An open-die forge works steel bars and blocks of up to 15 t. Its crew turns and feeds them under the hammer with a crane and chains, which is slow and puts people beside hot steel. The forge needs a rail-mounted forging manipulator, supplied with its track and with the bridge hammer that it serves. It runs in two shifts, in radiant heat, scale and shock.

Six sets a year are built to order, at a middle price for such plant. The maker is a heavy fabrication shop. It has no boring mill or long lathe, hobs gears only up to module 6 and taps plates only up to M24.

The track has 3,000 mm gauge on A120 crane rail. The foundation, with its buried anvil block, and the pump house for the hammer's oil are the customer's.

| Need | Target or limit |
|---|---|
| Payload and load moment | 150 kN, 375 kN m |
| Rounds gripped | 225 to 1,100 mm |
| Rotation | endless, at least 14 r/min, with the load 200 mm off centre |
| Tong centre above floor | 900 to 1,850 mm, whole lift within 14 s |
| Tilt | 6° up and down |
| Side shift | 125 mm each way |
| Give along the rails as stock spreads | 80 mm each way |
| Travel | 3.2 m, at least 450 mm/s |
| Hammer | 1.8 m stroke, 220 kJ a blow |
| Lower die face above floor | 750 to 1,000 mm |
| Manipulator's width over everything | 5.5 m |
| Mass above the floor, with hammer and track | 160 t |
| Manipulator's supply | 400 V, about 98 kW |
| Power failure | load and grip stay held |
| Service access | ISO 14122 |

**Design reasoning**

### Where the weight hangs

A load of 150 kN with 375 kN m has its centre 2.5 m ahead of the jaws' middle. A 15 t round held at its end by 850 mm jaws is then 2 × (2.5 + 0.425) = 5.85 m long and about 650 mm thick. That bar is the worst case for the grip, as thicker stock of the same weight is shorter.

The jaws stand 3.05 m ahead of the front axle, so the load turns about it with 150 × 5.55 = 833 kN m. Over the 5.125 m wheelbase this takes 163 kN off the rear wheels, which carry about 330 kN empty (estimate). No counterweight is needed.

### Main choices

| Question | Taken | Rejected, and why |
|---|---|---|
| Lifting the tongs | carrier hung from two linked rockers | vertical slides: 977 kN m on pads 1.5 m apart is 650 kN on sliding faces in scale |
| Clamping | one cylinder at the cool rear, with a rod through the spindle | a cylinder at each jaw: 286 mm bore for 900 kN, beside hot steel |
| Driven wheels | front pair: 45 kN on 320 kN empty, adhesion 0.14 | rear pair: about 167 kN is left under load, adhesion 0.27 |
| Blow | gas pressure added to the weight | free fall: 10.5 t × 9.81 × 2 m = 206 kJ, too little |

### A suspension that rises level

Four posts carry a deck with two rockers. Their 1.25 m cranks hold the carrier on 2.64 m hangers, and links make both rockers turn together. A crank swing of nearly 30° each way moves the tong centre from 800 to 2,040 mm. The front hangers are bars. The rear ones are cylinders, which tilt the carrier. The rockers also slide in their bushes for the side shift, so no separate slide is needed.

The load turns about the front hangers with 150 × 4.01 + 375 = 977 kN m. The rear hangers, 2.25 m behind, push with 434 kN, and the front ones, which also bear the carrier and tongs, pull with about 800 kN. Each link carries 800 × 1,238 / 594 / 2 = 834 kN. The rocker tube, 500 × 30 mm, bends with about 630 kN m, or 130 MPa; side shift adds some 4 %, and the twist between crank and link arm 51 MPa of shear. Welded chocks back up the bolted pedestals.

### What each axis needs and gets

Cylinders and motors are rated at 14 MPa.

| Axis | Needs | Gets |
|---|---|---|
| Travel | 81 t × 0.4 m/s² = 32 kN | two drives, 15 kN m / 0.315 m = 48 kN, rated 45 |
| Lift | 37 t (estimate), lever ratio 1.86 at 1,850 mm: 675 kN, and some 210 kN of bush friction | two 250/125 cylinders, 1,030 kN |
| Tilt | 434 kN | two 180 mm bores, 712 kN |
| Side shift | front bushes, 1,850 kN × 0.15 = 278 kN | 472 kN a rocker |
| Rotation | 150 × 0.2 = 30 kN m | 2 × 3.7 × 5 = 37 kN m, rated 36 |
| Clamp | 900 kN a jaw on the 650 round | 3.5 MN in the rod |

Two 45 kW pumps give 320 l/min. The lift takes 309 and rotation 288, so these two cannot run together at full speed.

### Grip and spindle

The rod pulls a crosshead, whose two links spread the levers' tails. In the 65° vees, with friction of 0.45, half a jaw pair bears 900 × 1.16 = 1,044 kN up or down. Less half the weight, over arms of 305 mm each way, that holds (1,044 − 75) × 0.61 = 591 kN m. On flat stock the ridges bite 0.37 m from the jaw's middle; with friction of 0.7 they hold 2 × 900 × 0.7 × 0.37 = 466 kN m, less a little for the weight; with 0.45 it would be only 300 kN m. Jaws 750 mm long would bite at 0.32 m and hold 403 kN m, too thin a margin.

On a 200 mm bar the linkage gains leverage, to about 1.5 MN a jaw. Half of this, 0.65 m from the section, bends a lever plate 280 mm deep and 80 mm thick to about 470 MPa. S355 would yield, so the levers are quenched and tempered 42CrMo4, good for 550 MPa at this thickness.

The spindle is 549 mm over a 390 mm bore. The load gives it 731 kN m at the front bearing, or 60 MPa, which reverse with every turn at the flange's butt weld, and the grip adds 30 MPa. The grip also shortens it by 0.6 mm, so a ground spacer leaves 0.7 mm of end play. A carrier tube 2 K warmer than the spindle and bearings takes up the last 0.1 mm, so the play must be worked out anew for heat.

Module 6 is enough for the teeth's roots: 34 kN a mesh / (99 × 6 × 0.38) = 151 MPa at the pinion. Their flanks bear some 660 MPa before shock; the hardness this takes is still to be settled.

### Living with the hammer

Ram, upper die and rod weigh about 10.5 t and strike at 7 m/s: 257 kJ. A late blow that moves the steel 10 mm means 26 MN. Dies and sow block therefore bear on their dovetails' soles, with 2 mm of gap at the shoulders, and 1:100 keys hold them.

A full blow drives 122 l from under the piston, so the head holds a 245 l surge tank.

The rod alone must not hold the ram over people. Before anyone works beneath, the raised ram is let down on two loose S355 bars, 100 mm thick and 1.2 m long. The crane brings them, and they are pushed from outside through holes in the apron, with a pin through each end. They bear the upper die 1.83 m above the lower one, or the bare ram. Weight and gas press with some 140 kN (estimate), so each end bends its bar with 35 × 0.22 = 7.7 kN m, or 80 MPa. Bars and pins belong to each set, though the model shows only the holes for the bars.

Accumulators let the lift sink with a blow, the side shift floats, and buffer cylinders yield along the rails.

### Pieces at six sets a year

Patterns and dies would not pay, so plate, bar, tube and plain forged blocks serve throughout.

| Pieces | Material | Process, and what it asks |
|---|---|---|
| Chassis, posts, deck, carrier, hammer frame | S355 | plate cut and welded into boxes; bores finished after welding |
| Tank, rear box, guards | S235 | cut and welded |
| Rockers, spindle | S355 | peeled tube and hollow bar, ground; plain outsides, as no lathe is long enough |
| Levers, jaw teeth, ram, dies | 42CrMo4 | plate cut, or forged blocks sawn; dovetails milled |
| Sow block, keys | C45 | sawn and milled |
| Axles, pins, gears | 42CrMo4 | sawn or turned, ground; gears hobbed |
| Linkage bushes | 16MnCr5 | turned, case-hardened, ground |
| Ram liners, rod bush, crosshead shoes | phosphor bronze | sawn or turned |

Bought: wheels, rolling and spherical bearings, rocker bushes, cylinders, motors, pumps, valves, accumulators, cabinets and the hammer's power cylinder.

### Oil and cables

The tank hangs beside one girder and holds some 3,300 l gross, ten minutes of pump flow. Hoses to moving parts hang in loops. A rotary union feeds the clamp cylinder. Power comes by a drag chain on the other side.

### Assembly and service

1. Lay the track; weld the chassis, fit its wheels and set it on the rails.
2. Erect the posts. Build carrier, spindle and tongs on the bench and lower them between the posts.
3. Fit the deck, hangers and rockers, then pin the links.
4. Add the deck's hydraulics, railing and ladder.
5. Build the hammer upward, with the ram in before the head.

Shims under the ram's liners take up wear. Linkage and tong pins have grease nipples.

The deck lies 3.86 m up and the hammer's platform 6.47 m, so their rails stand 1.1 m high; rails of 0.8 m would be 0.3 m too low. Knee rails and toe boards close the deck's front and the whole edge of the platform.

### Check against the brief

| Target | Verdict |
|---|---|
| 150 kN, 375 kN m | met by calculation on rounds, 591 kN m; not shown on flat stock, which takes friction of 0.57; friction to be tested, and if it falls short, the jaws must be longer or the clamp stronger |
| Rounds | met, 200 to 1,250 mm |
| Rotation | met, 16 r/min and 36 kN m; the tongs reach 0.86 m from their axis when closed and 1.08 m wide open, and low down must be raised before turning |
| Tong height, lift time | met, 800 to 2,040 mm in 12 s; at the very top, above the brief's range, a full load moment takes about 1,150 kN, which is over the cylinders' rating and, being estimated, too near their 1,180 kN peak, so the controller must stop such a load lower |
| Tilt | met from mid-lift upward, 7° up and 8° down; missed at the bottom of the lift, where the controller limits it to clear the floor and the cross ties; a cure would take a pit and other ties, so a question to the buyer: is the full 6° needed down there? |
| Side shift, give | met, 150 and 100 mm each way |
| Travel | met, 3.6 m between the buffers and 3.5 m before a limit switch cuts the drive, at 500 mm/s over the middle 2.2 m; another switch drops it to creep speed 0.7 m before each buffer |
| Hammer | stroke met, 2 m; 257 kJ to be tested |
| Die face | met, 850 mm |
| Width | met, about 4.9 m from hoses to drag chain |
| Mass | met by estimate, 141 t |
| Supply | not shown: 97.5 kW of motors, by shaft power, and up to 1 kW of controls; motor losses come on top, so the pumps' power must be capped to suit |
| Power failure | not shown: check valves and spring brakes are to hold, but the clamp's valve must sit on its cylinder, as the rotary union leaks, and isn't in the model yet; to be tested |
| Two shifts, heat, scale, shock | not shown: the fatigue of rockers, spindle and levers has to be worked out, and heat shields added |
| ISO 14122 | missed: the deck's well is open, and its side and rear rails have no knee rails or toe boards; the tall ladder has no fall arrest, and the hammer's platform has no ladder; still to be worked out are guards that fit between the deck's pedestals, cylinders and hoses, a fall arrest that lets the climber step off safely, and a place for the platform's ladder, also with fall arrest, clear of hot bars |
| Middle price | not costed; due before release |

One weak spot must go: rigid M24 screws, which blows may loosen, join the hammer's frame from base to head and hold its cylinder, gas bottle and ram rod. All these joints need long screws on spring packs, sized for the blow's shock.

Weak spots I accept:
- Bores in welded frames need a portable boring bar to line up.
- The dovetails of ram, dies and sow block take an estimated 155 hours of milling a set.

The model that follows has neither these screws nor the missing guards and ladders yet. Both hold up its release, and so do the open points above and the tilt question, as the buyer's answer may change the ties and the foundation.

design.py (build123d, millimetres) builds the pieces and their assembly, and ends with product, the parts list, where each made piece names the folder of its shop programs. Part 1 of 6:

FILE: design.py
"""Rail-bound four-post forging manipulator, 150 kN and 375 kN m, holding a billet under a bridge hammer."""

import functools
import math

from build123d import *


SIDES = (-1, 1)
CLEAR = {5: 5.5, 12: 13.5, 16: 17.5, 20: 22, 24: 25}  # clearance holes by thread
PITCH = {5: 0.8, 12: 1.75, 16: 2, 20: 2.5, 24: 3}
HEXAGON = {5: (8, 3.5), 12: (18, 7.5), 16: (24, 10), 20: (30, 12.5), 24: (36, 15)}  # ISO 4017 heads: across flats, height; grade 10.9, torqued, with threadlocker
TOOL_HOLE = 8  # screws hold a plate to the table through these while it is bored
SCREW_WAY, DEEP_WAY, WIDE_WAY = (20, 60), (25, 80), (50, 40)  # in a thick piece they hold a web between two wider holes: diameter, web
FACING = 0.4  # is ground off a plate's face that must lie flat
WELD_GAP = 0.1  # a cut hole is dressed to this round the tube that is welded into it
LEAD_IN, END_CHAMFER, END_CAP_T = 1, 3, 5
EDGE_BREAK = 0.5  # is ground off the rims of flanges, lids and treads; the painter dresses all other cut edges by hand (ISO 8501-3, P2)
RING_PRESS = 0.06  # a bought ring is drawn so much over its seat, whose tolerance really gives the fit
NIPPLE_D, NIPPLE_PITCH, NIPPLE_DEPTH, GREASE_REACH, GREASE_OUTLET = 16, 1.5, 15, 130, 10  # DIN 71412 A, M16 x 1.5
GREASE_GROOVE = (6, 2)
SWITCH_PAD, SWITCH_BOLTS = (120, 70, 10), [(-45, 0), (45, 0)]


def ring_of(d, count, start=0):
    """Points on a pitch circle."""
    return [polar(d / 2, start + 360 * k / count) for k in range(count)]


def polar(r, angle):
    return r * math.cos(math.radians(angle)), r * math.sin(math.radians(angle))


def corners_of(dx, dy, x=0, y=0):
    """Four points, dx and dy to each side of x, y."""
    return [(x + a * dx, y + b * dy) for a in SIDES for b in SIDES]


# Track: crane rail DIN 536 A120 on sole plates
GAUGE, TRACK_START, RAIL_LENGTH, RAIL_COUNT = 3000, -8320, 4500, 3
SOLE_WIDTH, SOLE_T, RAIL_H, RAIL_FOOT, RAIL_HEAD, RAIL_WEB, RAIL_TOE = 400, 40, 105, 220, 120, 72, 20
RAIL_TOP, CLIP_PITCH = SOLE_T + RAIL_H, 900
TRAVEL = (-400, 3200)
STRIKER_X, STRIKER_LENGTH, STRIKER_H, STOP_Y, STOP_LENGTH, STOP_H, STOP_SOLE = -1300, 300, 180, 1100, 300, 150, (500, 330)
END_BUFFER_D, END_BUFFER_LENGTH, END_BUFFER_Z = 200, 300, 120  # a pair takes the 11 kJ of the loaded machine at full speed
LIMITS, LIMIT_H, CAM = [(-750, 1720), (-100, 1280)], 55, (40, 120, 700)  # 15 over a cam, the first switch drops the travel to creep speed and the second cuts it
LIMIT_LEADS = (CAM[2], 50)  # how far before the buffers each switch meets its cam
SWEEP_PLAY, SWEEP_Z = 10, 105

# Chassis: two box girders joined by a box at the rear
FRONT, REAR, HALF_WIDTH, KEEL, TOP = -3900, 4000, 1800, 200, 900
WEB_T, FLANGE_T, LIP, GIRDER_WIDTH, SPLICE_X, BULKHEAD_X = 20, 30, 15, 600, 50, 2200
GIRDER_Y, UNDER_TOP = HALF_WIDTH - GIRDER_WIDTH / 2, TOP - FLANGE_T
OUTER_Y, INNER_Y = HALF_WIDTH - LIP - WEB_T / 2, HALF_WIDTH - GIRDER_WIDTH + LIP + WEB_T / 2
WEB_H, WEB_Z, WEB_START, WEB_END = UNDER_TOP - KEEL, (UNDER_TOP + KEEL) / 2, FRONT + 30, REAR - 30
BETWEEN_WEBS, INSIDE_Y = OUTER_Y - INNER_Y - WEB_T, OUTER_Y - WEB_T / 2
OPENING_WIDTH, OPENING_TOP, SKIRT_H, SKIRT_T, LINTEL, LEDGE = 490, 600, 70, 12, 730, (30, 20)
DIAPHRAGM_X, TIE_X, TIE, TIE_UNDER = (-2980, -1300, 1305), (-3700, STRIKER_X), (300, 120, 12), KEEL + 10
SWEEP_X = (WEB_START - WEB_T / 2, BULKHEAD_X + FLANGE_T / 2)  # ahead of the leading wheel, either way

# Running gear
WHEEL_X, WHEEL_D, WHEEL_BAY, WHEEL_HUB, AXLE_D, AXLE_PLAY, WHEEL_PRESS = (-3400, 1725), 630, 400, 220, 140, 0.06, 0.1
AXLE_Z = RAIL_TOP + WHEEL_D / 2
AXLE_BEARING_D, AXLE_BEARING_B, BOX_T, SEAT_T, BOX_EAR, BOX_BOLT_X = 240, 60, 80, 50, 60, 240  # 23032 K on sleeve H 3032
AXLE_SHOULDER_D, BOX_Y, BOX_TOP = AXLE_BEARING_D - 22, (WHEEL_HUB + BOX_T) / 2, UNDER_TOP - SEAT_T - AXLE_Z
AXLE_OUT, DRIVEN_AXLE_IN, DRIVE_KEY_AT = 200, 480, 380
KEY_W, KEY_H, KEY_LENGTH, KEY_SEAT = 36, 20, 160, 12  # DIN 6885 A
TORQUE_ARM, TORQUE_BOSS, TORQUE_BUSH, DRIVE_GAP = 340, (100, 40), (90, 60), 20  # each drive rides on its axle, and only a rubber bush ties it to the girder

# Posts and deck
POST_X, POST_Y, POST_HALF, POST_DEPTH, POST_T = {-1: -2950, 1: 1500}, 1545, 300, 490, 20
FOOT_T, CAP_T, DECK_UNDER, DECK_TOP, DECK_T, FASCIA_T = 40, 30, 3620, 3860, 25, 20
POST_BASE, POST_TOP = TOP + FOOT_T, DECK_UNDER - CAP_T
FLARE_HALF, FLARE_Z, FLARE_R, SPLAY_X, SPLAY_Z, SPLAY_R, PLINTH_X, PLINTH_Z = 700, 3510, 380, 600, (1160, 1560), 180, -560, 1085
FOOT_BOLTS = [(x, -250) for x in (-500, -120, 270, 650)] + [(x, y) for x in (-430, 650) for y in (-50, 150)]
CAP_BOLTS = [(x, -250) for x in (-300, 300)] + [(x, y) for x in (-735, 735) for y in (-120, 200)]
DECK_FRONT, DECK_REAR, DECK_SPLICE, FASCIA_SEAMS = -4300, 2530, -885, (-2240, 785)
WELL_FRONT, WELL_REAR, WELL_HALF, DECK_ROOM = -2800, 2260, 900, DECK_TOP - DECK_UNDER - 2 * DECK_T
DECK_Z, DECK_HALF = (DECK_TOP + DECK_UNDER) / 2, HALF_WIDTH - FASCIA_T
DECK_BEAM_X, DECK_BEAM, FASCIA_PAD, FASCIA_PAD_Y = (-3950, 2400), (200, 100, 8), (230, 200, 5), 1425
PIPE_D, PIPE_WALL, HANDRAIL_Z, HANDRAIL_NEAR, HANDRAIL_FAR, HANDRAIL_X = 42.4, 4, 4940, -1750, 1200, 2480  # 1.1 m above the deck
STANCHION_X, STANCHION_Y, SHOE = (-3300, -700, 420, 1570, HANDRAIL_X), (-1020, 40), (70, 70, 10)
COPE, RAIL_POST = 9, (100, 15)  # a stanchion's top is hollowed so deep to its rail
LADDER_X, LADDER_WIDTH, LADDER_FOOT, RUNG_PITCH, RUNG_COUNT, RUNG_D, STRINGER = -1900, 600, 450, 280, 12, 25, (60, 12)
TOE_ROOM, HANDHOLD, LADDER_STAY_Z, STEP_T = 200, 1100, 640, 10  # ISO 14122-4
LADDER_Y, WALK_Y, WALK_POST_X = HALF_WIDTH + TOE_ROOM + STRINGER[0] / 2, -HANDRAIL_NEAR, (-4250, -3300, LADDER_X - 350, LADDER_X + 350)  # a railed walk leads round the far handrail's end
GATE_Z, GATE_H, GATE_BAR, GATE_HINGE, GATE_SWING = DECK_TOP + 800, 600, 30, (60, 60, 150), 90
FRONT_POST_Y, TOE_BOARD = (-600, 600), (10, 100)  # they close the deck's front edge

# Rockers, their pedestals and the side shift
ROCKER_X, ROCKER_Z, ROCKER_D, ROCKER_WALL, ROCKER_HALF, SHIFT = {"front": -1200, "rear": 1050}, 4310, 500, 30, 1300, 150
SLEEVE_D, SLEEVE_WALL, SLEEVE_START, SLEEVE_LENGTH, LONG_SLEEVE, SLEEVE_END_T = 610, 35, 950, 530, 730, 40
SLEEVE_SEAT, JOURNAL_LENGTH, JOURNAL_PLAY, JOURNAL_FLANGE_T, JOURNAL_BOLTS = 540.2, 200, 0.8, 20, ring_of(575, 8, 22.5)
SADDLE_R, SADDLE_T, SADDLE_Y, PEDESTAL_T, PEDESTAL_Y = 325, 40, (1010, 1420), 60, 1215
PEDESTAL_SHIM = 2  # chosen for each foot, so that a rocker's two bushes line up
PEDESTAL_TOP = DECK_TOP + PEDESTAL_SHIM + PEDESTAL_T
GAITER_FOLDS, GAITER_PITCH, GAITER_WALL = 4, 40, 15
PEDESTAL_LENGTH, PEDESTAL_BOLT_X, CHOCK, RIB_OFF_BOLTS = 800, 350, (40, 40, 400), 40  # the links push each pedestal with 800 kN against a chock
PEDESTAL_BOLTS, SHIFT_BOLTS = [(s * PEDESTAL_BOLT_X, 70 * k) for s in SIDES for k in range(-2, 3)], ring_of(500, 6)
SHIFT_BORE, SHIFT_ROD, SWIVEL_D, SWIVEL_T, SWIVEL_THREAD, PISTON = 250, 140, 80, 50, 64, 80
SWIVEL_PLAY, SWIVEL_NUT, SWIVEL_NUT_D, SWIVEL_WASHER, HAND_HOLE = 0.5, 50, 150, 10, 220  # the play is at each washer
SHIFT_FLANGE, SLEEVE_COVER_T = {"front": 130, "rear": 25}, 10

# Suspension: a parallelogram of cranks, hangers and links
CRANK, CRANK_ANGLE, LIFT_SWING, LINK_ARM, TAIL, HUB_R, ARM_T, ARM_EYE = 1250, 8, 30, 600, 950, 340, 80, 140
HANGER, HANGER_Y, LINK_Y, BAR_T, BAR_EYE, HANGER_WIDTH, LINK_WIDTH, FORK_GAP = 2640, 540, 330, 40, 120, 120, 180, 82
BATTEN_END, BATTENS, HANGER_TIE = 335, 6, (200, 100, 10)  # two ties make one frame of the hangers, which takes the side loads
BAR_Y, LINK_LENGTH = (FORK_GAP + BAR_T) / 2, ROCKER_X["rear"] - ROCKER_X["front"]
PIN_D, PIN_PLAY, PIN_HEAD_D, PIN_HEAD_T, PIN_BOLTS, BUSH_D, PRESS = 120, 0.2, 210, 20, ring_of(170, 2, 90), 140, 0.1  # pressing closes a bush by half of the play
BALL_BORE, BALL_SEAT, BALL_D, BALL_RING, BALL_WIDTH, BALL_PLAY = 110, 160, 140, 55, 110, 0.04  # spherical plain bearing GEEW 110 ES
BALL_SHOULDER = 148
HANGER_X = {end: x - polar(CRANK, CRANK_ANGLE)[0] for end, x in ROCKER_X.items()}
CRANK_TIP_Z = ROCKER_Z - polar(CRANK, CRANK_ANGLE)[1]
TRUNNION_Z = CRANK_TIP_Z - HANGER
LINK_DX, LINK_DZ = polar(LINK_ARM, CRANK_ANGLE - 90)
TAIL_DROOP, LIFT_FOOT = 24, 700
TAIL_EYE, TAIL_REACH = polar(TAIL, -TAIL_DROOP), polar(TAIL, CRANK_ANGLE - TAIL_DROOP)
LIFT_X, LIFT_TOP = ROCKER_X["rear"] + TAIL_REACH[0], ROCKER_Z + TAIL_REACH[1]
LIFT_ENDS = [math.dist(polar(TAIL, s * LIFT_SWING - TAIL_DROOP), (TAIL_REACH[0], LIFT_FOOT - ROCKER_Z)) for s in SIDES]
LIFT_STROKE, TILT_STROKE, BUFFER_STROKE = tuple(round(end - LIFT_TOP + LIFT_FOOT, -1) for end in LIFT_ENDS), (-315, 275), (-100, 100)
BUFFER_Y, ANCHOR_X, ANCHOR_Z, STUB_Z, STUB_HALF, BUFFER_LUG = 910, -450, 1425, 450, 220, 190

# Carrier, spindle and its drive
AXIS_Z, CARRIER_D, CARRIER_WALL, CARRIER_FRONT, CARRIER_REAR = 1250, 710, 25, -3970, 170
HOUSING_D, HOUSING_T, SHOULDER_D, BEARING_BORE, BEARING_D, BEARING_B = 880, 150, 660, 21.625 * 25.4, 27.25 * 25.4, 81  # inch tapered roller bearing L476549/L476510
YOKE_T, WING_T, YOKE_STEP, YOKE_R, COVER_T, COVER_BOLTS, HOUSING_SCREWS = 40, 80, 300, 410, 40, ring_of(810, 8), ring_of(810, 4, 22.5)
BUFFER_X = HANGER_X["front"] - YOKE_STEP + YOKE_T / 2 + BUFFER_LUG
SPINDLE_D, SPINDLE_WALL, SPINDLE_SEAT, SPINDLE_WAIST, SEAT_LENGTH = 550, 80, BEARING_BORE + PRESS, 549.1, 130
COLLAR_D, COLLAR_LENGTH, SPACER_D, SPACER_LENGTH, END_PLAY = 680, 100 - 2 * FACING, 630, 30, 0.7  # the grip shortens the spindle by 0.6
FLANGE_D, HEAD_T, NOSE_T, NECK, NECK_R, NOSE_SCREWS = 1000, 100 - FACING, 120 - FACING, 80, 30, ring_of(780, 6, 30)
NOSE_X, CASE_X = CARRIER_FRONT - HOUSING_T - COLLAR_LENGTH - NOSE_T, CARRIER_REAR + HOUSING_T
SPINDLE_START, GEAR_X, HEAD_X = NOSE_X + NOSE_T + NECK, CASE_X + SPACER_LENGTH, NOSE_X - HEAD_T
HEAD_BOLTS, HEAD_DOWELS = ring_of(900, 24, 7.5), ring_of(780, 2)
MODULE, GEAR_TEETH, PINION_TEETH, GEAR_FACE, BACKLASH = 6, 180, 36, 100 - 2 * FACING, 0.4
GEAR_BOLTS, GEAR_DOWELS, CLAMP_BOLTS, DOWEL_D = ring_of(480, 12, 15), ring_of(480, 2), ring_of(810, 12, 15), 20
PINION_ANGLES = (54, 126)
PINIONS = [polar(MODULE * (GEAR_TEETH + PINION_TEETH) / 2, a) for a in PINION_ANGLES]
CASE_R, CASE_LOBE, CASE_WALL, CASE_DEPTH, CASE_BACK_T, CASE_COVER_T = 610, 220, 45, 150, 20, 30
CASE_BOLTS = [polar(CASE_R - CASE_WALL / 2, a) for a in range(-180, 1, 36)] + [(s * 180, PINIONS[0][1] + CASE_LOBE - CASE_WALL / 2) for s in SIDES]
CASE_DOWELS = [polar(CASE_R - CASE_WALL / 2, a) for a in (-162, -18)]  # reamed once the backlash is set
MOTOR_BOLTS, MOTOR_SPIGOT, MOTOR_SHAFT, MOTOR_KEY, MOTOR_KEY_TO = corners_of(108, 108), 240, 80, 22, 45.4
MOTOR_SHAFT_PLAY, MOTOR_THREAD, MOTOR_THREAD_DEPTH = 0.03, 20, 42  # shaft end 80 g6, key DIN 6885 22 x 14, centre hole DIN 332 D M20
PINION_CAP_D, PINION_CAP_T, PINION_CAP_GAP = 110, 12, 1  # the shaft ends short of the cap, so that this clamps the pinion to the shoulder
CLAMP_X, CLAMP_D, CLAMP_FLANGE_D, CLAMP_FLANGE_T, CLAMP_BORE, CLAMP_SPIGOT = GEAR_X + GEAR_FACE, 740, 880, 70, 630, (340, 20)
MOTOR_SHOULDER = CLAMP_X - CASE_X - CASE_DEPTH - CASE_COVER_T
MOTOR_SHAFT_END = MOTOR_SHOULDER - GEAR_FACE + PINION_CAP_GAP
BEARING_GREASE_AT, GEAR_GREASE_AT = -25, (100, 530)
UNION_X, UNION_LUG, STAY_T, STAY_BUSH_D, PISTON_NOSE_X = 1180, 170, 20, 40, 250

# Tongs: a crosshead pulls two toggle links, which spread the levers' tails
GRIP, JAW_ENTRY = (200, 1250), 10  # rounds, and the room for the largest to go in
PIVOT_X, PIVOT_Y, LEVER_TIP, LEVER_TAIL, LEVER_HUB, LEVER_EYE, LEVER_T = -5450, 585, (-1000, 20), (675, -130), 220, 140, 80
TOGGLE, TOGGLE_WAIST, TOGGLE_T, CROSSHEAD_Y, TONGUE, ROD_D, ROD_BUSH_D = 620, 140, 150, 150, 430, 200, 230
TOGGLE_SCREWS = [(150, 0), (TOGGLE / 2, 0), (TOGGLE - 150, 0)]
TONG_PIN_D, TONG_BUSH_D, TONG_PLAY, TONG_GAP = 160, 190, 0.4, TOGGLE_T + 2
TAIL_X, TAIL_Y, JAW_X, JAW_Y = PIVOT_X + LEVER_TAIL[0], PIVOT_Y + LEVER_TAIL[1], PIVOT_X + LEVER_TIP[0], PIVOT_Y + LEVER_TIP[1]
TOGGLE_ANGLE = math.degrees(math.asin((TAIL_Y - CROSSHEAD_Y) / TOGGLE))
CROSSHEAD_X, LEVER_Z, LEVER_OUT = TAIL_X - polar(TOGGLE, TOGGLE_ANGLE)[0], (TONG_GAP + LEVER_T) / 2, TONG_GAP / 2 + LEVER_T
CHEEK_IN, CHEEK_T, CHEEK_ROOT, CHEEK_EYE, CHEEK_NOSE, HEAD_WEB, MAIN_PIN_D, MAIN_BUSH_D, THRUST_D = 190, 100, 290, 220, 340, 140, 220, 245, 260
CHEEK_OUT, PIN_CAP_BOLTS, ROD_THREAD, ROD_THREAD_LENGTH, RELIEF, RELIEF_R, ROD_END_BODY = CHEEK_IN + CHEEK_T, ring_of(90, 2), 180, 160, 25, 5, 60
SHOE_X, SHOE_D, SHOE_SPIGOT, SHOE_PLAY, SLIDEWAY_R, SLIDEWAY = 200, 220, (110, 70), 0.2, 12, (160, 25, 640)  # four shoes guide the crosshead in the cheeks: width, depth, end
JAW_LENGTH, JAW_HEIGHT, JAW_BACK, JAW_BACK_T, JAW_TOOTH, JAW_TOOTH_T, JAW_VEE_HALF, JAW_VEE_ANGLE = 850, 500, 145, 60, 100, 40, 180, 65
TOOTH_X, TOOTH_SPAN, TOOTH_BEVEL = (220, 305, 390), (20, JAW_HEIGHT / 2 - 10), 15
JAW_VEE, JAW_FACE = JAW_VEE_HALF / math.tan(math.radians(JAW_VEE_ANGLE)), JAW_BACK + JAW_BACK_T + JAW_TOOTH
JAW_LUG_Z, JAW_SWING, JAW_STOP_REACH, JAW_STOP_R = LEVER_OUT + 1 + ARM_T / 2, 20, 230, 40
JAW_OUT = JAW_LUG_Z + ARM_T / 2


def crosshead_travel(jaw_y):
    """How far the rod is pulled when the jaw pins stand jaw_y from the axis."""
    opening = math.degrees(math.asin((jaw_y - PIVOT_Y) / math.hypot(*LEVER_TIP)) - math.atan2(LEVER_TIP[1], -LEVER_TIP[0]))
    tail = Vector(LEVER_TAIL).rotate(Axis.Z, -opening)
    return round(PIVOT_X + tail.X - math.sqrt(TOGGLE ** 2 - (PIVOT_Y + tail.Y - CROSSHEAD_Y) ** 2) - CROSSHEAD_X, -1)


CLAMP_STROKE = (crosshead_travel(JAW_FACE + math.sqrt((GRIP[1] / 2) ** 2 - JAW_VEE_HALF ** 2) + JAW_ENTRY), crosshead_travel(JAW_FACE - JAW_VEE + GRIP[0] / 2 / polar(1, JAW_VEE_ANGLE)[1]))
BILLET, BILLET_X = (2150, 2 * (JAW_Y - JAW_FACE), 800), -7230

# Tank and hydraulics
TANK_FRONT, TANK_REAR, TANK_OUT, TANK_FLOOR, TANK_TOP, TANK_T, TANK_END_T, TANK_LID_T = -2600, 780, -2700, 700, 1860, 10, 20, 20
TANK_LENGTH, TANK_WIDTH, TANK_H = TANK_REAR - TANK_FRONT, -HALF_WIDTH - TANK_OUT, TANK_TOP - TANK_FLOOR - TANK_T - TANK_LID_T
TANK_X, TANK_Y, TANK_Z = (TANK_FRONT + TANK_REAR) / 2, TANK_OUT + TANK_WIDTH / 2, TANK_FLOOR + TANK_T + TANK_H / 2
HATCH_X, HATCH_Z, HATCH_D, HATCH_T, BAND_H, GUSSET_X = 150, 1310, 640, 10, 90, (-2590, -1900, 770)
TANK_COVER, TANK_COVER_AT, TANK_LEDGE_X, TANK_LEDGE_Z = (600, 620, 10), (-2040, 1280), (-1910, -60), 850
END_PAD, END_PAD_AT, END_RIB_Y, END_LEDGE, GUSSET_FLANGE = (290, 170, 10), (-2045, 1750), -2265, 750, 140
GUSSET_EDGE = (TANK_OUT + 130, TANK_FLOOR - 30), (LIP - HALF_WIDTH - 50, KEEL + SKIRT_H)
HATCH_RING_T, HATCH_SHIM_T, HATCH_BOLTS, GASKET = 30, 2.5, ring_of(610, 12, 15), (578, 508, 3)  # EN 1514-1, DN 500 PN 6; the shim leaves it squeezed by a sixth
SOCKET, COOLER_PORTS, RELIEF_PORTS, DRAIN_AT = (45, 30, 35), [(-1920, 1060), (-1920, 1140)], [(-2000, 1250), (-2000, 1400)], (-2250, 830)
CASE_DRAIN_X, CASE_DRAIN_Z, COOLER_PIPE, PROBE = (-990, 360, 560, 690), 1720, 1100, (25, 150)
VALVE_X, VALVE_Y, VALVE_BOLTS = (-2130, -1380, -630, 440), -2200, corners_of(270, 185)
FILTER_AT, BREATHER_AT, FILTER_BOLTS, BREATHER_BOLTS = (-100, -2250), (-2490, -2560), ring_of(260, 4, 45), ring_of(130, 2)
GAUGE_AT, GAUGE_BOLTS, COCK_AT = (-2560, 1680), [(0, -70), (0, 70)], (-2330, 1380)
PUMP_X, PUMP_Y, PUMP_BOLTS, PUMP_AXIS = (-1700, -350), -1490, corners_of(155, 245), 225  # base frame of an IEC 225 M motor
CABINET, CABINET_Z, CABINET_BOLTS = (500, 1400, 250), 2380, corners_of(200, 730)
GREASER, GREASER_Z, GREASER_BOLTS, STAND_FOOT = (320, 560, 480), 2540, corners_of(110, 220), 1500
ACCUMULATOR_AT, ACCUMULATOR_BOLTS = (-3150, -1300), corners_of(540, 170)
YIELD_AT, YIELD_BOLTS = [(2335, -1210), (2345, -830)], [(-60, -185), (60, 185)]
VESSEL_Y, VESSEL_Z, VESSEL_D, VESSEL_LENGTH, VESSEL_BOLTS = 150, 780, 200, 1900, [(y, -140) for y in (-660, -560, 560, 660)]

# Raised rear box and the tread plate under it
HOOD_FRONT, HOOD_REAR, HOOD_HALF, HOOD_FLOOR, HOOD_WAIST, HOOD_TOP, HOOD_T = 2400, 3330, 1000, 1520, 1890, 2530, 10
BEAM_FRONT, BEAM_WIDTH, LEG_LENGTH, DUCT, DUCT_X, HOOD_RIM = 1800, 250, 400, (700, 1300, 12), 2820, 60
HOOD_X, HOOD_LENGTH, BEAM_Y = (HOOD_FRONT + HOOD_REAR) / 2, HOOD_REAR - HOOD_FRONT, HOOD_HALF - BEAM_WIDTH / 2
VALVE_PAD_X, VALVE_PAD_T, BRACE_T, BRACE_FOOT_T, LEG_LEDGE_Z = 2090, 20, 60, 100, 1190
COOLER_Y, STARTER_Y, UNIT_BOLTS, HOOD_UNIT, HOOD_FLOOR_T = -370, 670, corners_of(370, 250), (680, 620), 20
LID_LUG, SERVICE_OPENING = (70, 70, 20), (680, 500)
LID_BOLTS = corners_of(HOOD_LENGTH / 2 - HOOD_T - LID_LUG[0] / 2, HOOD_HALF - HOOD_T - LID_LUG[1] / 2)
GLAND_D, STARTER_GLAND, COOLER_GLAND_Z = 160, (440, 2200), 1700
STOP_BUTTON_Z, CLEAT_AT, EARTH_AT = 1500, (150, 1720), (HOOD_X - 410, 0)
CHAIN_Y, CHAIN_R, TOW_X, TROUGH, TROUGH_LENGTH = 1960, 300, 550, (250, 100, 5), 2200  # the drag chain
CHAIN_END_X, CHAIN_BEND_X, CHAIN_BAND, TOW_Z = TOW_X + sum(TRAVEL) / 2, 2400, 60, TROUGH[2] + 2 * CHAIN_R
TREAD_FRONT, TREAD_REAR, TREAD_HALF, TREAD_T, BLOCK = 2240, 3970, 1720, 25, (140, 140, 130)
TREAD_Z = TOP + BLOCK[2] + TREAD_T
BLOCKS = [(x, s * 1630) for x in (2350, 2860, 3370, 3880) for s in SIDES] + [(3880, y) for y in (-1250, -420, 420, 1250)]

# Bridge hammer; its x is counted from the ram
HAMMER_X, BASE_T, BASE, LEG_Y, PAD_T, LEG_TOP, LEG_HALF, LEG_T = -7850, 200, (1760, 1350), 2725, 60, 2740, 520, 30
LEG_BASE, LEG_OUT, LEG_IN = BASE_T + PAD_T, 3300, (2190, 2350)
LEG_BOLTS = [(s * 620, y) for s in SIDES for y in (2400, 2620, 2840, 3060)]
LEG_CAP_BOLTS = [(s * 590, y) for s in SIDES for y in (2420, 2850, 3280)]
BRIDGE_UNDER, BRIDGE_TOP, BRIDGE_SOLE_T, BRIDGE_HALF, BRIDGE_END, BRIDGE_SPLICE = LEG_TOP + PAD_T, 4000, 80, 540, 3330, 1720
BRIDGE_H, BRIDGE_FLANGE = BRIDGE_TOP - PAD_T - BRIDGE_UNDER - BRIDGE_SOLE_T, (640, 3400)
BRIDGE_Z, BRIDGE_RIB, BRIDGE_RIB_Z, BRIDGE_BAND = BRIDGE_TOP - PAD_T - BRIDGE_H / 2, 40, 3420, (120, 20)
BOSS_D, BOSS_WALL, BOSS_LENGTH, BOSS_Y, BOSS_Z = 100, 20, 50, (-1450, -1090, 1090, 1450), 3100
STIFFENER_Y, LEG_GUSSET_Y = (BRIDGE_SPLICE, 2720), (2250, 2740, 3230)
UPRIGHT_IN, APRON_Z, APRON_HALF = 540, 2470, (1130, 1480)
PROP_HOLES = (104, [(-300, 2630), (300, 2630)])  # two loose bars of 100 go through them and hold the raised ram while anyone works beneath
UPRIGHT_BASE, UPRIGHT_TOP, UPRIGHT_HALF, UPRIGHT_OUT, WINDOW, WINDOW_Z = BRIDGE_TOP + PAD_T, 6090, 500, (1620, 1280), (340, 480), 5200
INNER_WINDOW_Z, SLOT, SLOT_Z, UPRIGHT_BAND_T, PLINTH_H, HEAD_BAND_H = 5340, (110, 190), (4600, 4895), 20, 160, 190
UPRIGHT_BOLTS, CROWN_BOLTS = corners_of(560, 400, 0, 1130), corners_of(555, 300, 0, 900)
CROWN_BASE, CROWN_HALF, CROWN_STEPS, CROWN_TOPS = UPRIGHT_TOP + 2 * PAD_T, 1330, (-890, 570), (7380, 7620, 7170)
POCKETS, POCKET, PILOT_Z = [(-900, 6830), (930, 6870)], (660, 300), 6850
HAMMER_VALVE_BOLTS, SHELF_T = corners_of(400, 250), 30
POWER_BOLTS, BOTTLE_Y, BOTTLE_BOLTS, HAMMER_PIPE_Z = ring_of(560, 8, 22.5), 920, ring_of(470, 4, 45), (6330, 6930)
SURGE_END, DUMP_D, DUMP_Z, RETURN_D, RETURN_AT = -280, 220, 7330, 115, (-300, -420)  # a closed tank of 245 l, under an air cushion, takes the 122 l of a full blow
STAGE_Z, STAGE_HALF, STAGE_ENDS, STAGE_T, KERB, STAGE_RAIL_Z, STAGE_RAIL_END, STAGE_INSET = 6470, 980, (-1950, 2300), 10, 130, 7550, 2255, 45  # the kerb stands 100 above the platform, as a toe board
KNEE_RAIL_Z, KNEE_RAIL_D = 7040, 25

# Ram and dies. The dies meet at the stroke's lower end, where the piston is still clear of its cylinder's.
ANVIL, SOW, LOWER_DIE, UPPER_DIE = (1400, 2100, 200), (1000, 1800, 330), (560, 1250, 480), (560, 840, 520)  # each with its dovetail; the sow is as long as the largest forged bar is wide
DOVETAIL_DEPTH, DOVETAIL_ANGLE, SHOULDER_GAP, DIE_DOVETAIL, SOW_DOVETAIL = 80, 7, 2, 400, 800  # a dovetail bears on its sole
DIE_ROOT_R, ANVIL_ROOT_R = 32, 10
WEDGE_T, WEDGE_H, WEDGE_TAPER, WEDGE_PRESS, DIE_KEY, ANVIL_KEY = 50, 70, 1 / 100, 0.02, 700, 1100
SOW_UNDER = ANVIL[2] - DOVETAIL_DEPTH
DIE_UNDER = SOW_UNDER + SOW[2] - DOVETAIL_DEPTH
RAM_FACE = DIE_UNDER + LOWER_DIE[2] + BILLET[2]
RAM_FORGING, RAM_H, RAM_STROKE, RAM_OVERRUN = (600, 1000), 1800, 2000, 100
RAM_Z, RAM_HALF = RAM_FACE + UPPER_DIE[2] - DOVETAIL_DEPTH, [size / 2 - FACING for size in RAM_FORGING]
RAM_RANGE, RAM_BORE, RAM_ROD_D, RAM_PISTON, RAM_GLAND = (-BILLET[2], RAM_STROKE - BILLET[2]), 300, 110, 150, 40
RAM_BOLTS = ring_of(300, 12, 15)
RAM_SCREWS, UPPER_DIE_SCREWS, LOWER_DIE_SCREWS = corners_of(280, 550, 0, 1000), corners_of(330, 110, 0, 240), corners_of(500, 100, 0, 260)  # by y and z; lifting bars go into these holes too
SOW_SCREWS, ANVIL_SCREWS = ([(x, s * y) for x in (-400, 0, 400) for s in SIDES] for y in (750, 980))
LINER, LINER_SHIM, GUIDE_PLAY, LINER_SINK, LINER_SCREWS = (120, 24), 1, 0.4, 3, [(x, 0) for x in range(-700, 701, 350)]  # two bronze liners at each corner of the ram
GUIDE_T, GUIDE_CHEEK, SEAT_SKIN, GUIDE_LENGTH, GUIDE_SCREWS = 60, (150, 120), 2, BRIDGE_TOP - APRON_Z + PAD_T, corners_of(650, 90)
LINER_SEATS, LINER_AT = [half + GUIDE_PLAY + LINER[1] + LINER_SHIM for half in RAM_HALF], [(size - LINER[0]) / 2 - 2 for size in RAM_FORGING]
RAM_WAY = (LINER_SEATS[0] - SEAT_SKIN + GUIDE_CHEEK[1], LINER_SEATS[1] - SEAT_SKIN + GUIDE_T)
CHEEK_Y, SUNK_HEAD_D = LINER_SEATS[1] - SEAT_SKIN - GUIDE_CHEEK[0] / 2, 2.24 * 12  # ISO 10642


# Forms that many pieces share. A plate lies about its middle plane, so that turning it over mirrors it.
ON_BASE = (Align.CENTER, Align.CENTER, Align.MIN)


def box_corners(x0, x1, y0, y1):
    return [(x0, y0), (x1, y0), (x1, y1), (x0, y1)]


def outline(corners):
    """A face through corners (x, y), or (x, y, r) where the corner is rounded."""
    area = sum(a[0] * b[1] - b[0] * a[1] for a, b in zip(corners, corners[1:] + corners[:1]))
    with BuildSketch(mode=Mode.PRIVATE) as face:
        Polygon(*[c[:2] for c in corners[::1 if area > 0 else -1]], align=None)
        for x, y, r in (c for c in corners if len(c) == 3):
            fillet(face.vertices().sort_by_distance((x, y, 0))[0], r)
    return face.sketch


def lobes(*circles):
    """A face wrapped anticlockwise round circles (x, y, r); a negative radius is a hollow."""
    normals = []
    for (x0, y0, r0), (x1, y1, r1) in zip(circles, circles[1:] + circles[:1]):
        normals.append(math.degrees(math.atan2(y1 - y0, x1 - x0) - math.acos((r0 - r1) / math.hypot(x1 - x0, y1 - y0))))
    rim = lambda circle, angle: Vector(circle[:2]) + Vector(polar(circle[2], angle))
    with BuildSketch(mode=Mode.PRIVATE) as face:
        with BuildLine():
            for k, circle in enumerate(circles):
                start, end = normals[k - 1], normals[k]
                sweep = (end - start) % 360 if circle[2] > 0 else -((start - end) % 360)
                ThreePointArc(rim(circle, start), rim(circle, start + sweep / 2), rim(circle, end))
                Line(rim(circle, end), rim(circles[(k + 1) % len(circles)], end))
        make_face()
    return face.sketch


def plate(t, shape, *holes, windows=()):
    """A plate cut to a face or to corners, with windows, and through holes given as (diameter, points)."""
    face = outline(shape) if isinstance(shape, list) else shape
    openings = [outline(w) if isinstance(w, list) else w for w in windows]
    with BuildPart() as part:
        with BuildSketch(Plane.XY.offset(-t / 2)):
            add(face)
            for opening in openings:
                add(opening, mode=Mode.SUBTRACT)
        extrude(amount=t, dir=(0, 0, 1))
        for d, points in holes:
            with Locations(*points):
                Hole(d / 2)
    return part.part


def panel(length, width, t, *holes, windows=()):
    return plate(t, box_corners(-length / 2, length / 2, -width / 2, width / 2), *holes, windows=windows)


def dressed(blank):
    """The plate with the rim of both faces broken."""
    with BuildPart() as part:
        add(blank)
        levels = part.faces().filter_by(Plane.XY).sort_by(Axis.Z)
        chamfer(levels[0].outer_wire().edges() + levels[-1].outer_wire().edges(), EDGE_BREAK)
    return part.part


def disc(d, t, *holes):
    with BuildSketch() as face:
        Circle(d / 2)
    return plate(t, face.sketch, *holes)


def bar(width, height, length, wall=0):
    """Flat bar or, with a wall, box section, along z."""
    with BuildPart() as part:
        with BuildSketch(Plane.XY.offset(-length / 2)):
            if wall:
                RectangleRounded(width, height, 2 * wall)
                RectangleRounded(width - 2 * wall, height - 2 * wall, wall, mode=Mode.SUBTRACT)
            else:
                Rectangle(width, height)
        extrude(amount=length)
    return part.part


def tube(d, bore, length):
    """Tube or, with no bore, round bar, along z."""
    with BuildPart() as part:
        Cylinder(d / 2, length)
        if bore:
            Hole(bore / 2)
    return part.part


def pipe(length):
    return tube(PIPE_D, PIPE_D - 2 * PIPE_WALL, length)


def coped_pipe(length):
    """It stands on z = 0, under a rail along y whose underside is at length."""
    with BuildPart() as post:
        Cylinder(PIPE_D / 2, length + COPE, align=ON_BASE)
        Hole(PIPE_D / 2 - PIPE_WALL)
        with Locations(Plane((0, 0, length + PIPE_D / 2), z_dir=(0, 1, 0))):
            Hole(PIPE_D / 2)
    return post.part


def turned(*profile):
    """A body of revolution about z through (radius, z), or (radius, z, r) where the corner is rounded."""
    face = outline(list(profile))
    with BuildPart() as part:
        with BuildSketch(Plane.XZ):
            add(face)
        revolve(axis=Axis.Z)
    return part.part


def rolled(path, t, width):
    """A strip whose middle runs through path, rolled to radius r at each (x, y, r)."""
    faces = []
    for k, corner in enumerate(path):
        here = Vector(corner[:2])
        before = (here - Vector(path[k - 1][:2])).normalized() if k else None
        after = (Vector(path[k + 1][:2]) - here).normalized() if k + 1 < len(path) else before
        before = after if before is None else before
        mitre = Vector(0, 0, 1).cross(before + after) * (t / 2 / (1 + before.dot(after)))
        left = math.copysign(t / 2, before.cross(after).Z)
        faces.append([((here + mitre * s).X, (here + mitre * s).Y, *(r - s * left for r in corner[2:])) for s in SIDES])
    return plate(width, [f[0] for f in faces] + [f[1] for f in faces[::-1]])


def blind_thread(d, depth):
    """What a tap and its drill take out under z = 0."""
    core, floor = (d - PITCH[d]) / 2, -depth - 3 * PITCH[d]
    return turned((0, 0), (d / 2, 0), (d / 2, -depth), (core, -depth), (core, floor), (0, floor - 0.6 * core))


def blind_hole(d, depth):
    """What a reamer and its drill take out under z = 0."""
    core = d / 2 - 0.25
    return turned((0, 0), (d / 2, 0), (d / 2, -depth), (core, -depth), (0, -depth - 0.6 * core))


def screw_way(d, web):
    """A hole from each face of a thick piece, and a tool hole through the web that is left about z = 0."""
    r = TOOL_HOLE / 2
    half = [(0, web / 2 + 12 * d), (d / 2, web / 2 + 12 * d), (d / 2, web / 2), (r, web / 2 - 0.6 * (d / 2 - r))]
    return turned(*half, *[(a, -z) for a, z in half[::-1]])


def with_holes(body, hole, places):
    """The body less a blind hole at each place."""
    with BuildPart() as part:
        add(body)
        with Locations(*places):
            add(hole, mode=Mode.SUBTRACT)
    return part.part


def grease_way(outlet, r):
    """Under z = 0: a nipple's thread, a hole down the axis, and a cross hole at depth outlet to the skin at radius r."""
    core, floor = (NIPPLE_D - NIPPLE_PITCH) / 2, -outlet - GREASE_OUTLET
    hole = turned((0, 0), (NIPPLE_D / 2, 0), (NIPPLE_D / 2, -NIPPLE_DEPTH), (core, -NIPPLE_DEPTH), (core, floor), (0, floor - 0.6 * core))
    with BuildPart() as way:
        add(hole)
        with Locations(Plane((0, 0, -outlet), z_dir=(0, 1, 0))):
            Cylinder(GREASE_OUTLET / 2, r + 1, align=ON_BASE)
    return way.part


def grease_depth(length):
    """From a flanged pin's head into its bush."""
    return min(PIN_HEAD_T + length / 2, GREASE_REACH)


def headed(d, length, head_d, head_t):
    return turned((0, -length), (d / 2 - 2, -length), (d / 2, 2 - length), (d / 2, 0), (head_d / 2, 0), (head_d / 2, head_t - 2), (head_d / 2 - 2, head_t), (0, head_t))


def flanged_pin(d, length):
    """A greased pin under a flange that two M16 bolts hold to its fork."""
    body, way = headed(d, length, PIN_HEAD_D, PIN_HEAD_T), grease_way(grease_depth(length), d / 2)
    with BuildPart() as pin:
        add(body)
        with Locations(*PIN_BOLTS):
            Hole(CLEAR[16] / 2)
        with Locations((0, 0, PIN_HEAD_T)):
            add(way, mode=Mode.SUBTRACT)
    return pin.part


def capped_pin(d, half, groove):
    """A pin with a bolted cap at each end, and a grease way from there to its bush's groove, which lies so far from the middle."""
    faces = [Plane((0, 0, s * half), x_dir=(1, 0, 0), z_dir=(0, 0, s)) for s in SIDES]
    with BuildPart() as blank:
        Cylinder((d - TONG_PLAY) / 2, 2 * half)
        chamfer(blank.edges().filter_by(GeomType.CIRCLE), END_CHAMFER)
    pin = with_holes(blank.part, blind_thread(16, 35), [face.location * Pos(x, y) for face in faces for x, y in PIN_CAP_BOLTS])
    return with_holes(pin, grease_way(half - groove, d / 2), faces)


def bush(bore, seat, length, flange=None, groove=None):
    """A bush, tight in its seat, from z = 0 to -length; its flange (diameter, thickness) lies above, and a grease groove at the height given."""
    r, inner, (width, depth) = (seat + PRESS) / 2, bore / 2, GREASE_GROOVE
    top = flange[1] if flange else 0
    rim = [(r, 0), (flange[0] / 2, 0), (flange[0] / 2, top)] if flange else [(r, 0)]
    channel = [] if groove is None else [(inner, groove + width / 2), (inner + depth, groove + width / 2), (inner + depth, groove - width / 2), (inner, groove - width / 2)]
    return turned((inner, -length), (r - LEAD_IN, -length), (r, LEAD_IN - length), *rim, (inner + LEAD_IN, top), (inner, top - LEAD_IN), *channel)


def with_ball_seat(body, at=(0, 0)):
    """An arm or lug with a seat whose shoulder stops a spherical bearing in the middle of its thickness."""
    with BuildPart() as part:
        add(body)
        with Locations((*at, ARM_T / 2)):
            CounterBoreHole(BALL_SHOULDER / 2, BALL_SEAT / 2, (ARM_T + BALL_RING) / 2)
    return part.part


def gear(teeth, blend):
    """A spur gear's outline: 20 degree involute flanks that blend into the root, and a tooth on +x."""
    pitch_r, angle = MODULE * teeth / 2, math.radians(20)
    involute = lambda a: math.tan(a) - a
    half = lambda r: math.degrees((math.pi * MODULE / 2 - BACKLASH) / (2 * pitch_r) + involute(angle) - involute(math.acos(min(1, pitch_r * math.cos(angle) / r))))
    root, tip = pitch_r - 1.25 * MODULE, pitch_r + MODULE
    flank = [(r, half(r) + math.degrees(wider * blend / r)) for r, wider in ((root, 0.9), (root + blend / 3, 0.26), (root + blend, 0), (root + blend + 2, 0), (pitch_r - 1, 0), (pitch_r + 2, 0), (tip, 0))]
    edges = []
    for k in range(teeth):
        rise, fall, following = ([polar(r, 360 * n / teeth + s * a) for r, a in flank] for n, s in ((k, -1), (k, 1), (k + 1, -1)))
        edges += [Edge.make_three_point_arc(*points[n:n + 3]) for points in (rise, fall) for n in (0, 2, 4)] + [Edge.make_line(rise[-1], fall[-1]), Edge.make_line(fall[0], following[0])]
    return Face(Wire(edges))


def around(points, x, y=0):
    return [(x + a, y + b) for a, b in points]


# Track
def make_sole_plate():
    return bar(SOLE_WIDTH, SOLE_T, RAIL_LENGTH)


def make_rail():
    half = [(RAIL_FOOT / 2, 0), (RAIL_FOOT / 2, RAIL_TOE), (RAIL_FOOT / 2 - 25, RAIL_TOE), (RAIL_WEB / 2, 36, 12), (RAIL_WEB / 2, 58), (RAIL_HEAD / 2, 65), (RAIL_HEAD / 2, RAIL_H, 10)]
    return plate(RAIL_LENGTH, half + [(-c[0], *c[1:]) for c in half[::-1]])


def make_rail_clip():
    with BuildPart() as clip:
        with BuildSketch(Plane.YZ):
            Polygon((0, 0), (70, 0), (70, 32), (-22, 32), (-22, RAIL_TOE), (0, RAIL_TOE), align=None)
        extrude(amount=55, both=True)
        with BuildSketch(Plane.XY.offset(32)):
            with Locations((0, 35)):
                RegularPolygon(21, 6)
        extrude(amount=20)
    return clip.part


def make_end_stop():
    return plate(END_BUFFER_D, [(0, 0), (STOP_LENGTH, 0), (STOP_LENGTH, 30), (80, STOP_H), (0, STOP_H)])


def make_stop_sole():
    return panel(*STOP_SOLE, SOLE_T)


def make_end_buffer():
    return turned((0, -25), (6, -25), (6, 0), (END_BUFFER_D / 2, 0), (END_BUFFER_D / 2, END_BUFFER_LENGTH, 10), (0, END_BUFFER_LENGTH))


def make_limit_cam():
    return bar(*CAM)


def make_chain_trough():
    width, height, wall = TROUGH
    half = [(width / 2, 0), (width / 2, height), (width / 2 - wall, height), (width / 2 - wall, wall)]
    return plate(TROUGH_LENGTH, half + [(-y, z) for y, z in half[::-1]])


# Chassis
def foot_holes(end):
    return [(POST_X[end] + end * x, y) for x, y in FOOT_BOLTS]


def pump_holes(x):
    return around(PUMP_BOLTS, x, -PUMP_Y - GIRDER_Y)


def girder_top(x0, x1, end):
    """Both sides are drilled alike, so the pumps can stand on either."""
    pumps = [p for x in PUMP_X for p in pump_holes(x) if x0 < p[0] < x1]
    return plate(FLANGE_T, box_corners(x0, x1, -GIRDER_WIDTH / 2, GIRDER_WIDTH / 2), (24, foot_holes(end)), *([(16, pumps)] if pumps else []))


def make_girder_top_front():
    return dressed(girder_top(FRONT, SPLICE_X, -1))


def make_girder_top_rear():
    return dressed(girder_top(SPLICE_X, BULKHEAD_X, 1))


def make_girder_web():
    return panel(SPLICE_X - WEB_START, WEB_H, WEB_T)


def notched_web(start, end, x, half, top, r):
    return plate(WEB_T, [(start, KEEL), (x - half, KEEL), (x - half, top, r), (x + half, top, r), (x + half, KEEL), (end, KEEL), (end, UNDER_TOP), (start, UNDER_TOP)])


def make_outer_web():
    return notched_web(SPLICE_X, WEB_END, WHEEL_X[1], OPENING_WIDTH / 2, OPENING_TOP, 15)


def make_drive_web():
    return notched_web(WEB_START, SPLICE_X, WHEEL_X[0], AXLE_D / 2 + 15, AXLE_Z + AXLE_D / 2 + 15, 70)


def make_inner_web():
    return plate(WEB_T, box_corners(SPLICE_X, BULKHEAD_X, KEEL, UNDER_TOP))


def make_tow_arm():
    return plate(WEB_T, box_corners(-100, 100, OUTER_Y + WEB_T / 2, CHAIN_Y + TROUGH[0] / 2))


def make_girder_sole():
    return panel((WHEEL_X[1] - WHEEL_X[0]) / 2 - WHEEL_BAY, BETWEEN_WEBS, FLANGE_T)


def make_girder_diaphragm():
    return panel(BETWEEN_WEBS, WEB_H - FLANGE_T, WEB_T, (200, [(0, 0)]))


def make_girder_end():
    return panel(BETWEEN_WEBS + 2 * WEB_T, WEB_H, WEB_T)


def make_wheel_seat():
    return panel(2 * BOX_BOLT_X + 160, BETWEEN_WEBS, SEAT_T, (24, corners_of(BOX_BOLT_X, BOX_Y)))


def make_cross_tie():
    return bar(*TIE[:2], 2 * INNER_Y - WEB_T, TIE[2])


def make_bulkhead():
    return panel(2 * INSIDE_Y, WEB_H, FLANGE_T)


def make_rear_rib():
    return panel(WEB_END - BULKHEAD_X - FLANGE_T, WEB_H - WEB_T, FLANGE_T, (250, [(-400, 0), (400, 0)]))


def make_rear_floor():
    return panel(WEB_END - BULKHEAD_X - FLANGE_T, 2 * INSIDE_Y, WEB_T, (400, [(0, 0)]))


def make_rear_plate():
    return panel(2 * OUTER_Y + WEB_T, WEB_H, WEB_T, (16, around(VESSEL_BOLTS, VESSEL_Y, VESSEL_Z - WEB_Z)))


def make_rear_deck():
    return dressed(plate(FLANGE_T, box_corners(BULKHEAD_X, REAR, -HALF_WIDTH, HALF_WIDTH), (500, [(DUCT_X, 0)])))


def make_corner_shelf():
    return panel(BULKHEAD_X - BEAM_FRONT + 30, HALF_WIDTH - GIRDER_WIDTH - HOOD_HALF + BEAM_WIDTH + 30, FLANGE_T)


def make_side_skirt():
    return bar(SKIRT_T, SKIRT_H, WEB_END + WEB_T - WHEEL_X[1] - OPENING_WIDTH / 2)


def make_front_skirt():
    return bar(SKIRT_T, SKIRT_H, WHEEL_X[1] - OPENING_WIDTH / 2 - WEB_START)


def make_opening_lintel():
    return bar(SKIRT_T, SKIRT_H, LINTEL)


def make_rear_skirt():
    return bar(SKIRT_T, SKIRT_H, 2 * OUTER_Y + WEB_T)


def make_striker():
    """It carries a buffer at each end."""
    block = plate(END_BUFFER_D, box_corners(-STRIKER_LENGTH / 2, STRIKER_LENGTH / 2, TIE_UNDER - STRIKER_H, TIE_UNDER))
    return with_holes(block, blind_thread(12, 30), [Plane((s * STRIKER_LENGTH / 2, END_BUFFER_Z, 0), z_dir=(s, 0, 0)) for s in SIDES])


def make_rail_sweep():
    """It pushes scale and tools off the rail's head, clear of it; the wheels' flanges guide."""
    half = [(RAIL_HEAD / 2 + SWEEP_PLAY, RAIL_TOP + SWEEP_PLAY), (RAIL_HEAD / 2 + SWEEP_PLAY, SWEEP_Z), (95, SWEEP_Z), (95, KEEL)]
    return plate(WEB_T, half + [(-y, z) for y, z in half[::-1]])


def ball_lug(corners, tooling):
    return with_ball_seat(plate(ARM_T, corners, (TOOL_HOLE, tooling)))


def make_lift_lug():
    reach = BULKHEAD_X - LIFT_X
    return ball_lug([(reach, -400), (reach, 170), (-ARM_EYE, ARM_EYE, 120), (-ARM_EYE, -ARM_EYE, 100)], [(170, 120), (170, -300), (-60, -135)])


def make_anchor_lug():
    foot = STUB_Z - ANCHOR_Z
    return ball_lug([(-STUB_HALF - 30, foot), (STUB_HALF + 30, foot), (STUB_HALF + 30, TOP - ANCHOR_Z), (125, ARM_EYE, 110), (-125, ARM_EYE, 110), (-STUB_HALF - 30, TOP - ANCHOR_Z)], [(-100, -180), (100, -180), (0, -850)])


def make_stub_wall():
    return panel(INNER_Y - WEB_T / 2 - BUFFER_Y - ARM_T / 2, UNDER_TOP - FLANGE_T - STUB_Z, FLANGE_T)


def make_stub_shelf():
    return panel(2 * STUB_HALF + 60, INNER_Y - WEB_T / 2 - BUFFER_Y - ARM_T / 2, FLANGE_T)

# Running gear
def make_wheel():
    """Its bore is 140 U7, and it is shrunk onto the axle."""
    r, hub, bore = WHEEL_D / 2, WHEEL_HUB / 2, (AXLE_D - AXLE_PLAY - WHEEL_PRESS) / 2
    half = [(bore, hub - LEAD_IN), (bore + LEAD_IN, hub), (88, hub), (88, 95), (125, 95), (135, 30), (r - 65, 30), (r - 55, 90), (r + 25, 90), (r + 25, 70), (r, RAIL_HEAD / 2 + 3)]
    body = turned(*half, *[(a, -b) for a, b in half[::-1]])
    with BuildPart() as wheel:
        add(body)
        with Locations((0, AXLE_D / 2 - KEY_SEAT + KEY_H / 2)):
            Box(KEY_W, KEY_H + 0.8, WHEEL_HUB, mode=Mode.SUBTRACT)
    return wheel.part


def axle(inboard, keys):
    """Peeled bar, sold to k11 and ground; z = 0 at the wheel's middle, +z inboard."""
    with BuildPart() as shaft:
        with Locations((0, 0, -AXLE_OUT)):
            Cylinder((AXLE_D - AXLE_PLAY) / 2, AXLE_OUT + inboard, align=ON_BASE)
        chamfer(shaft.edges().filter_by(GeomType.CIRCLE), END_CHAMFER)
        with BuildSketch(Plane.ZX.offset(AXLE_D / 2 - KEY_SEAT)):
            with Locations(*[(z, 0) for z in keys]):
                SlotOverall(KEY_LENGTH, KEY_W)
        extrude(amount=KEY_H, mode=Mode.SUBTRACT)
    return shaft.part


def make_rear_axle():
    return axle(AXLE_OUT, [0])


def make_driven_axle():
    return axle(DRIVEN_AXLE_IN, [0, DRIVE_KEY_AT])


def make_axle_key():
    with BuildPart() as key:
        with BuildSketch(Plane.ZX.offset(AXLE_D / 2 - KEY_SEAT)):
            SlotOverall(KEY_LENGTH, KEY_W)
        extrude(amount=KEY_H)
    return key.part


def make_bearing_box():
    ear, half, under = BOX_BOLT_X + 50, 175, BOX_TOP - BOX_EAR
    blank = plate(BOX_T, [(-half, -half, 150), (half, -half, 150), (half, under, 15), (ear, under), (ear, BOX_TOP), (-ear, BOX_TOP), (-ear, under), (-half, under, 15)],
                  (AXLE_SHOULDER_D, [(0, 0)]), (TOOL_HOLE, [(-130, 220), (130, 220), (0, -150)]))
    with BuildPart() as box:
        add(blank)
        with Locations((0, 0, BOX_T / 2)):
            Hole(AXLE_BEARING_D / 2, AXLE_BEARING_B)
        with Locations(*[Plane((s * BOX_BOLT_X, BOX_TOP, 0), z_dir=(0, 1, 0)) for s in SIDES]):
            Hole(CLEAR[24] / 2, BOX_EAR + 1)
    return box.part


def axle_race(radius):
    return [(radius - 4, -AXLE_BEARING_B), (radius, -AXLE_BEARING_B / 2), (radius - 4, 0)]


def make_axle_bearing_outer():
    return turned(*axle_race(108), *[((AXLE_BEARING_D + RING_PRESS) / 2, z) for z in (0, -AXLE_BEARING_B)])


def make_axle_bearing_inner():
    r = (AXLE_D - AXLE_PLAY - RING_PRESS) / 2
    return turned(*axle_race(107.95), (r, 0), (r, -88), (95, -88), (95, -AXLE_BEARING_B))


def make_travel_drive():
    body = turned((0, 245), (101, 245), (101, DRIVE_GAP), (170, DRIVE_GAP), (170, 330, 20), (135, 330), (135, 420), (100, 420), (100, 600, 15), (0, 600))
    arm = plate(TORQUE_BUSH[1] - 10, lobes((0, 0, 160), (0, TORQUE_ARM, 65)), (220, [(0, 0)]), (TORQUE_BUSH[0], [(0, TORQUE_ARM)]))
    with BuildPart() as drive:
        add(body)
        with Locations((0, 110, 520)):
            Box(130, 90, 110)
        with Locations((0, 0, TORQUE_BOSS[1] + TORQUE_BUSH[1] / 2)):
            add(arm)
    return drive.part


def make_travel_drive_output():
    """It is pressed onto the axle until that meets the floor of its bore."""
    floor = DRIVEN_AXLE_IN - GAUGE / 2 + INNER_Y - WEB_T / 2
    with BuildPart() as sleeve:
        with Locations((0, 0, DRIVE_GAP)):
            Cylinder(100.95, 244.9 - DRIVE_GAP, align=ON_BASE)
        Cylinder((AXLE_D - AXLE_PLAY - RING_PRESS) / 2, floor, align=ON_BASE, mode=Mode.SUBTRACT)
        with Locations((0, AXLE_D / 2 - KEY_SEAT + KEY_H / 2)):
            Box(KEY_W, KEY_H + 0.8, floor, align=ON_BASE, mode=Mode.SUBTRACT)
    return sleeve.part


def make_torque_boss():
    return disc(*TORQUE_BOSS, (24, [(0, 0)]))


def make_torque_bush():
    """It is 2 % over its eye; the bolt clamps its steel sleeve, which is not drawn."""
    return tube(1.02 * TORQUE_BUSH[0], CLEAR[24], TORQUE_BUSH[1])
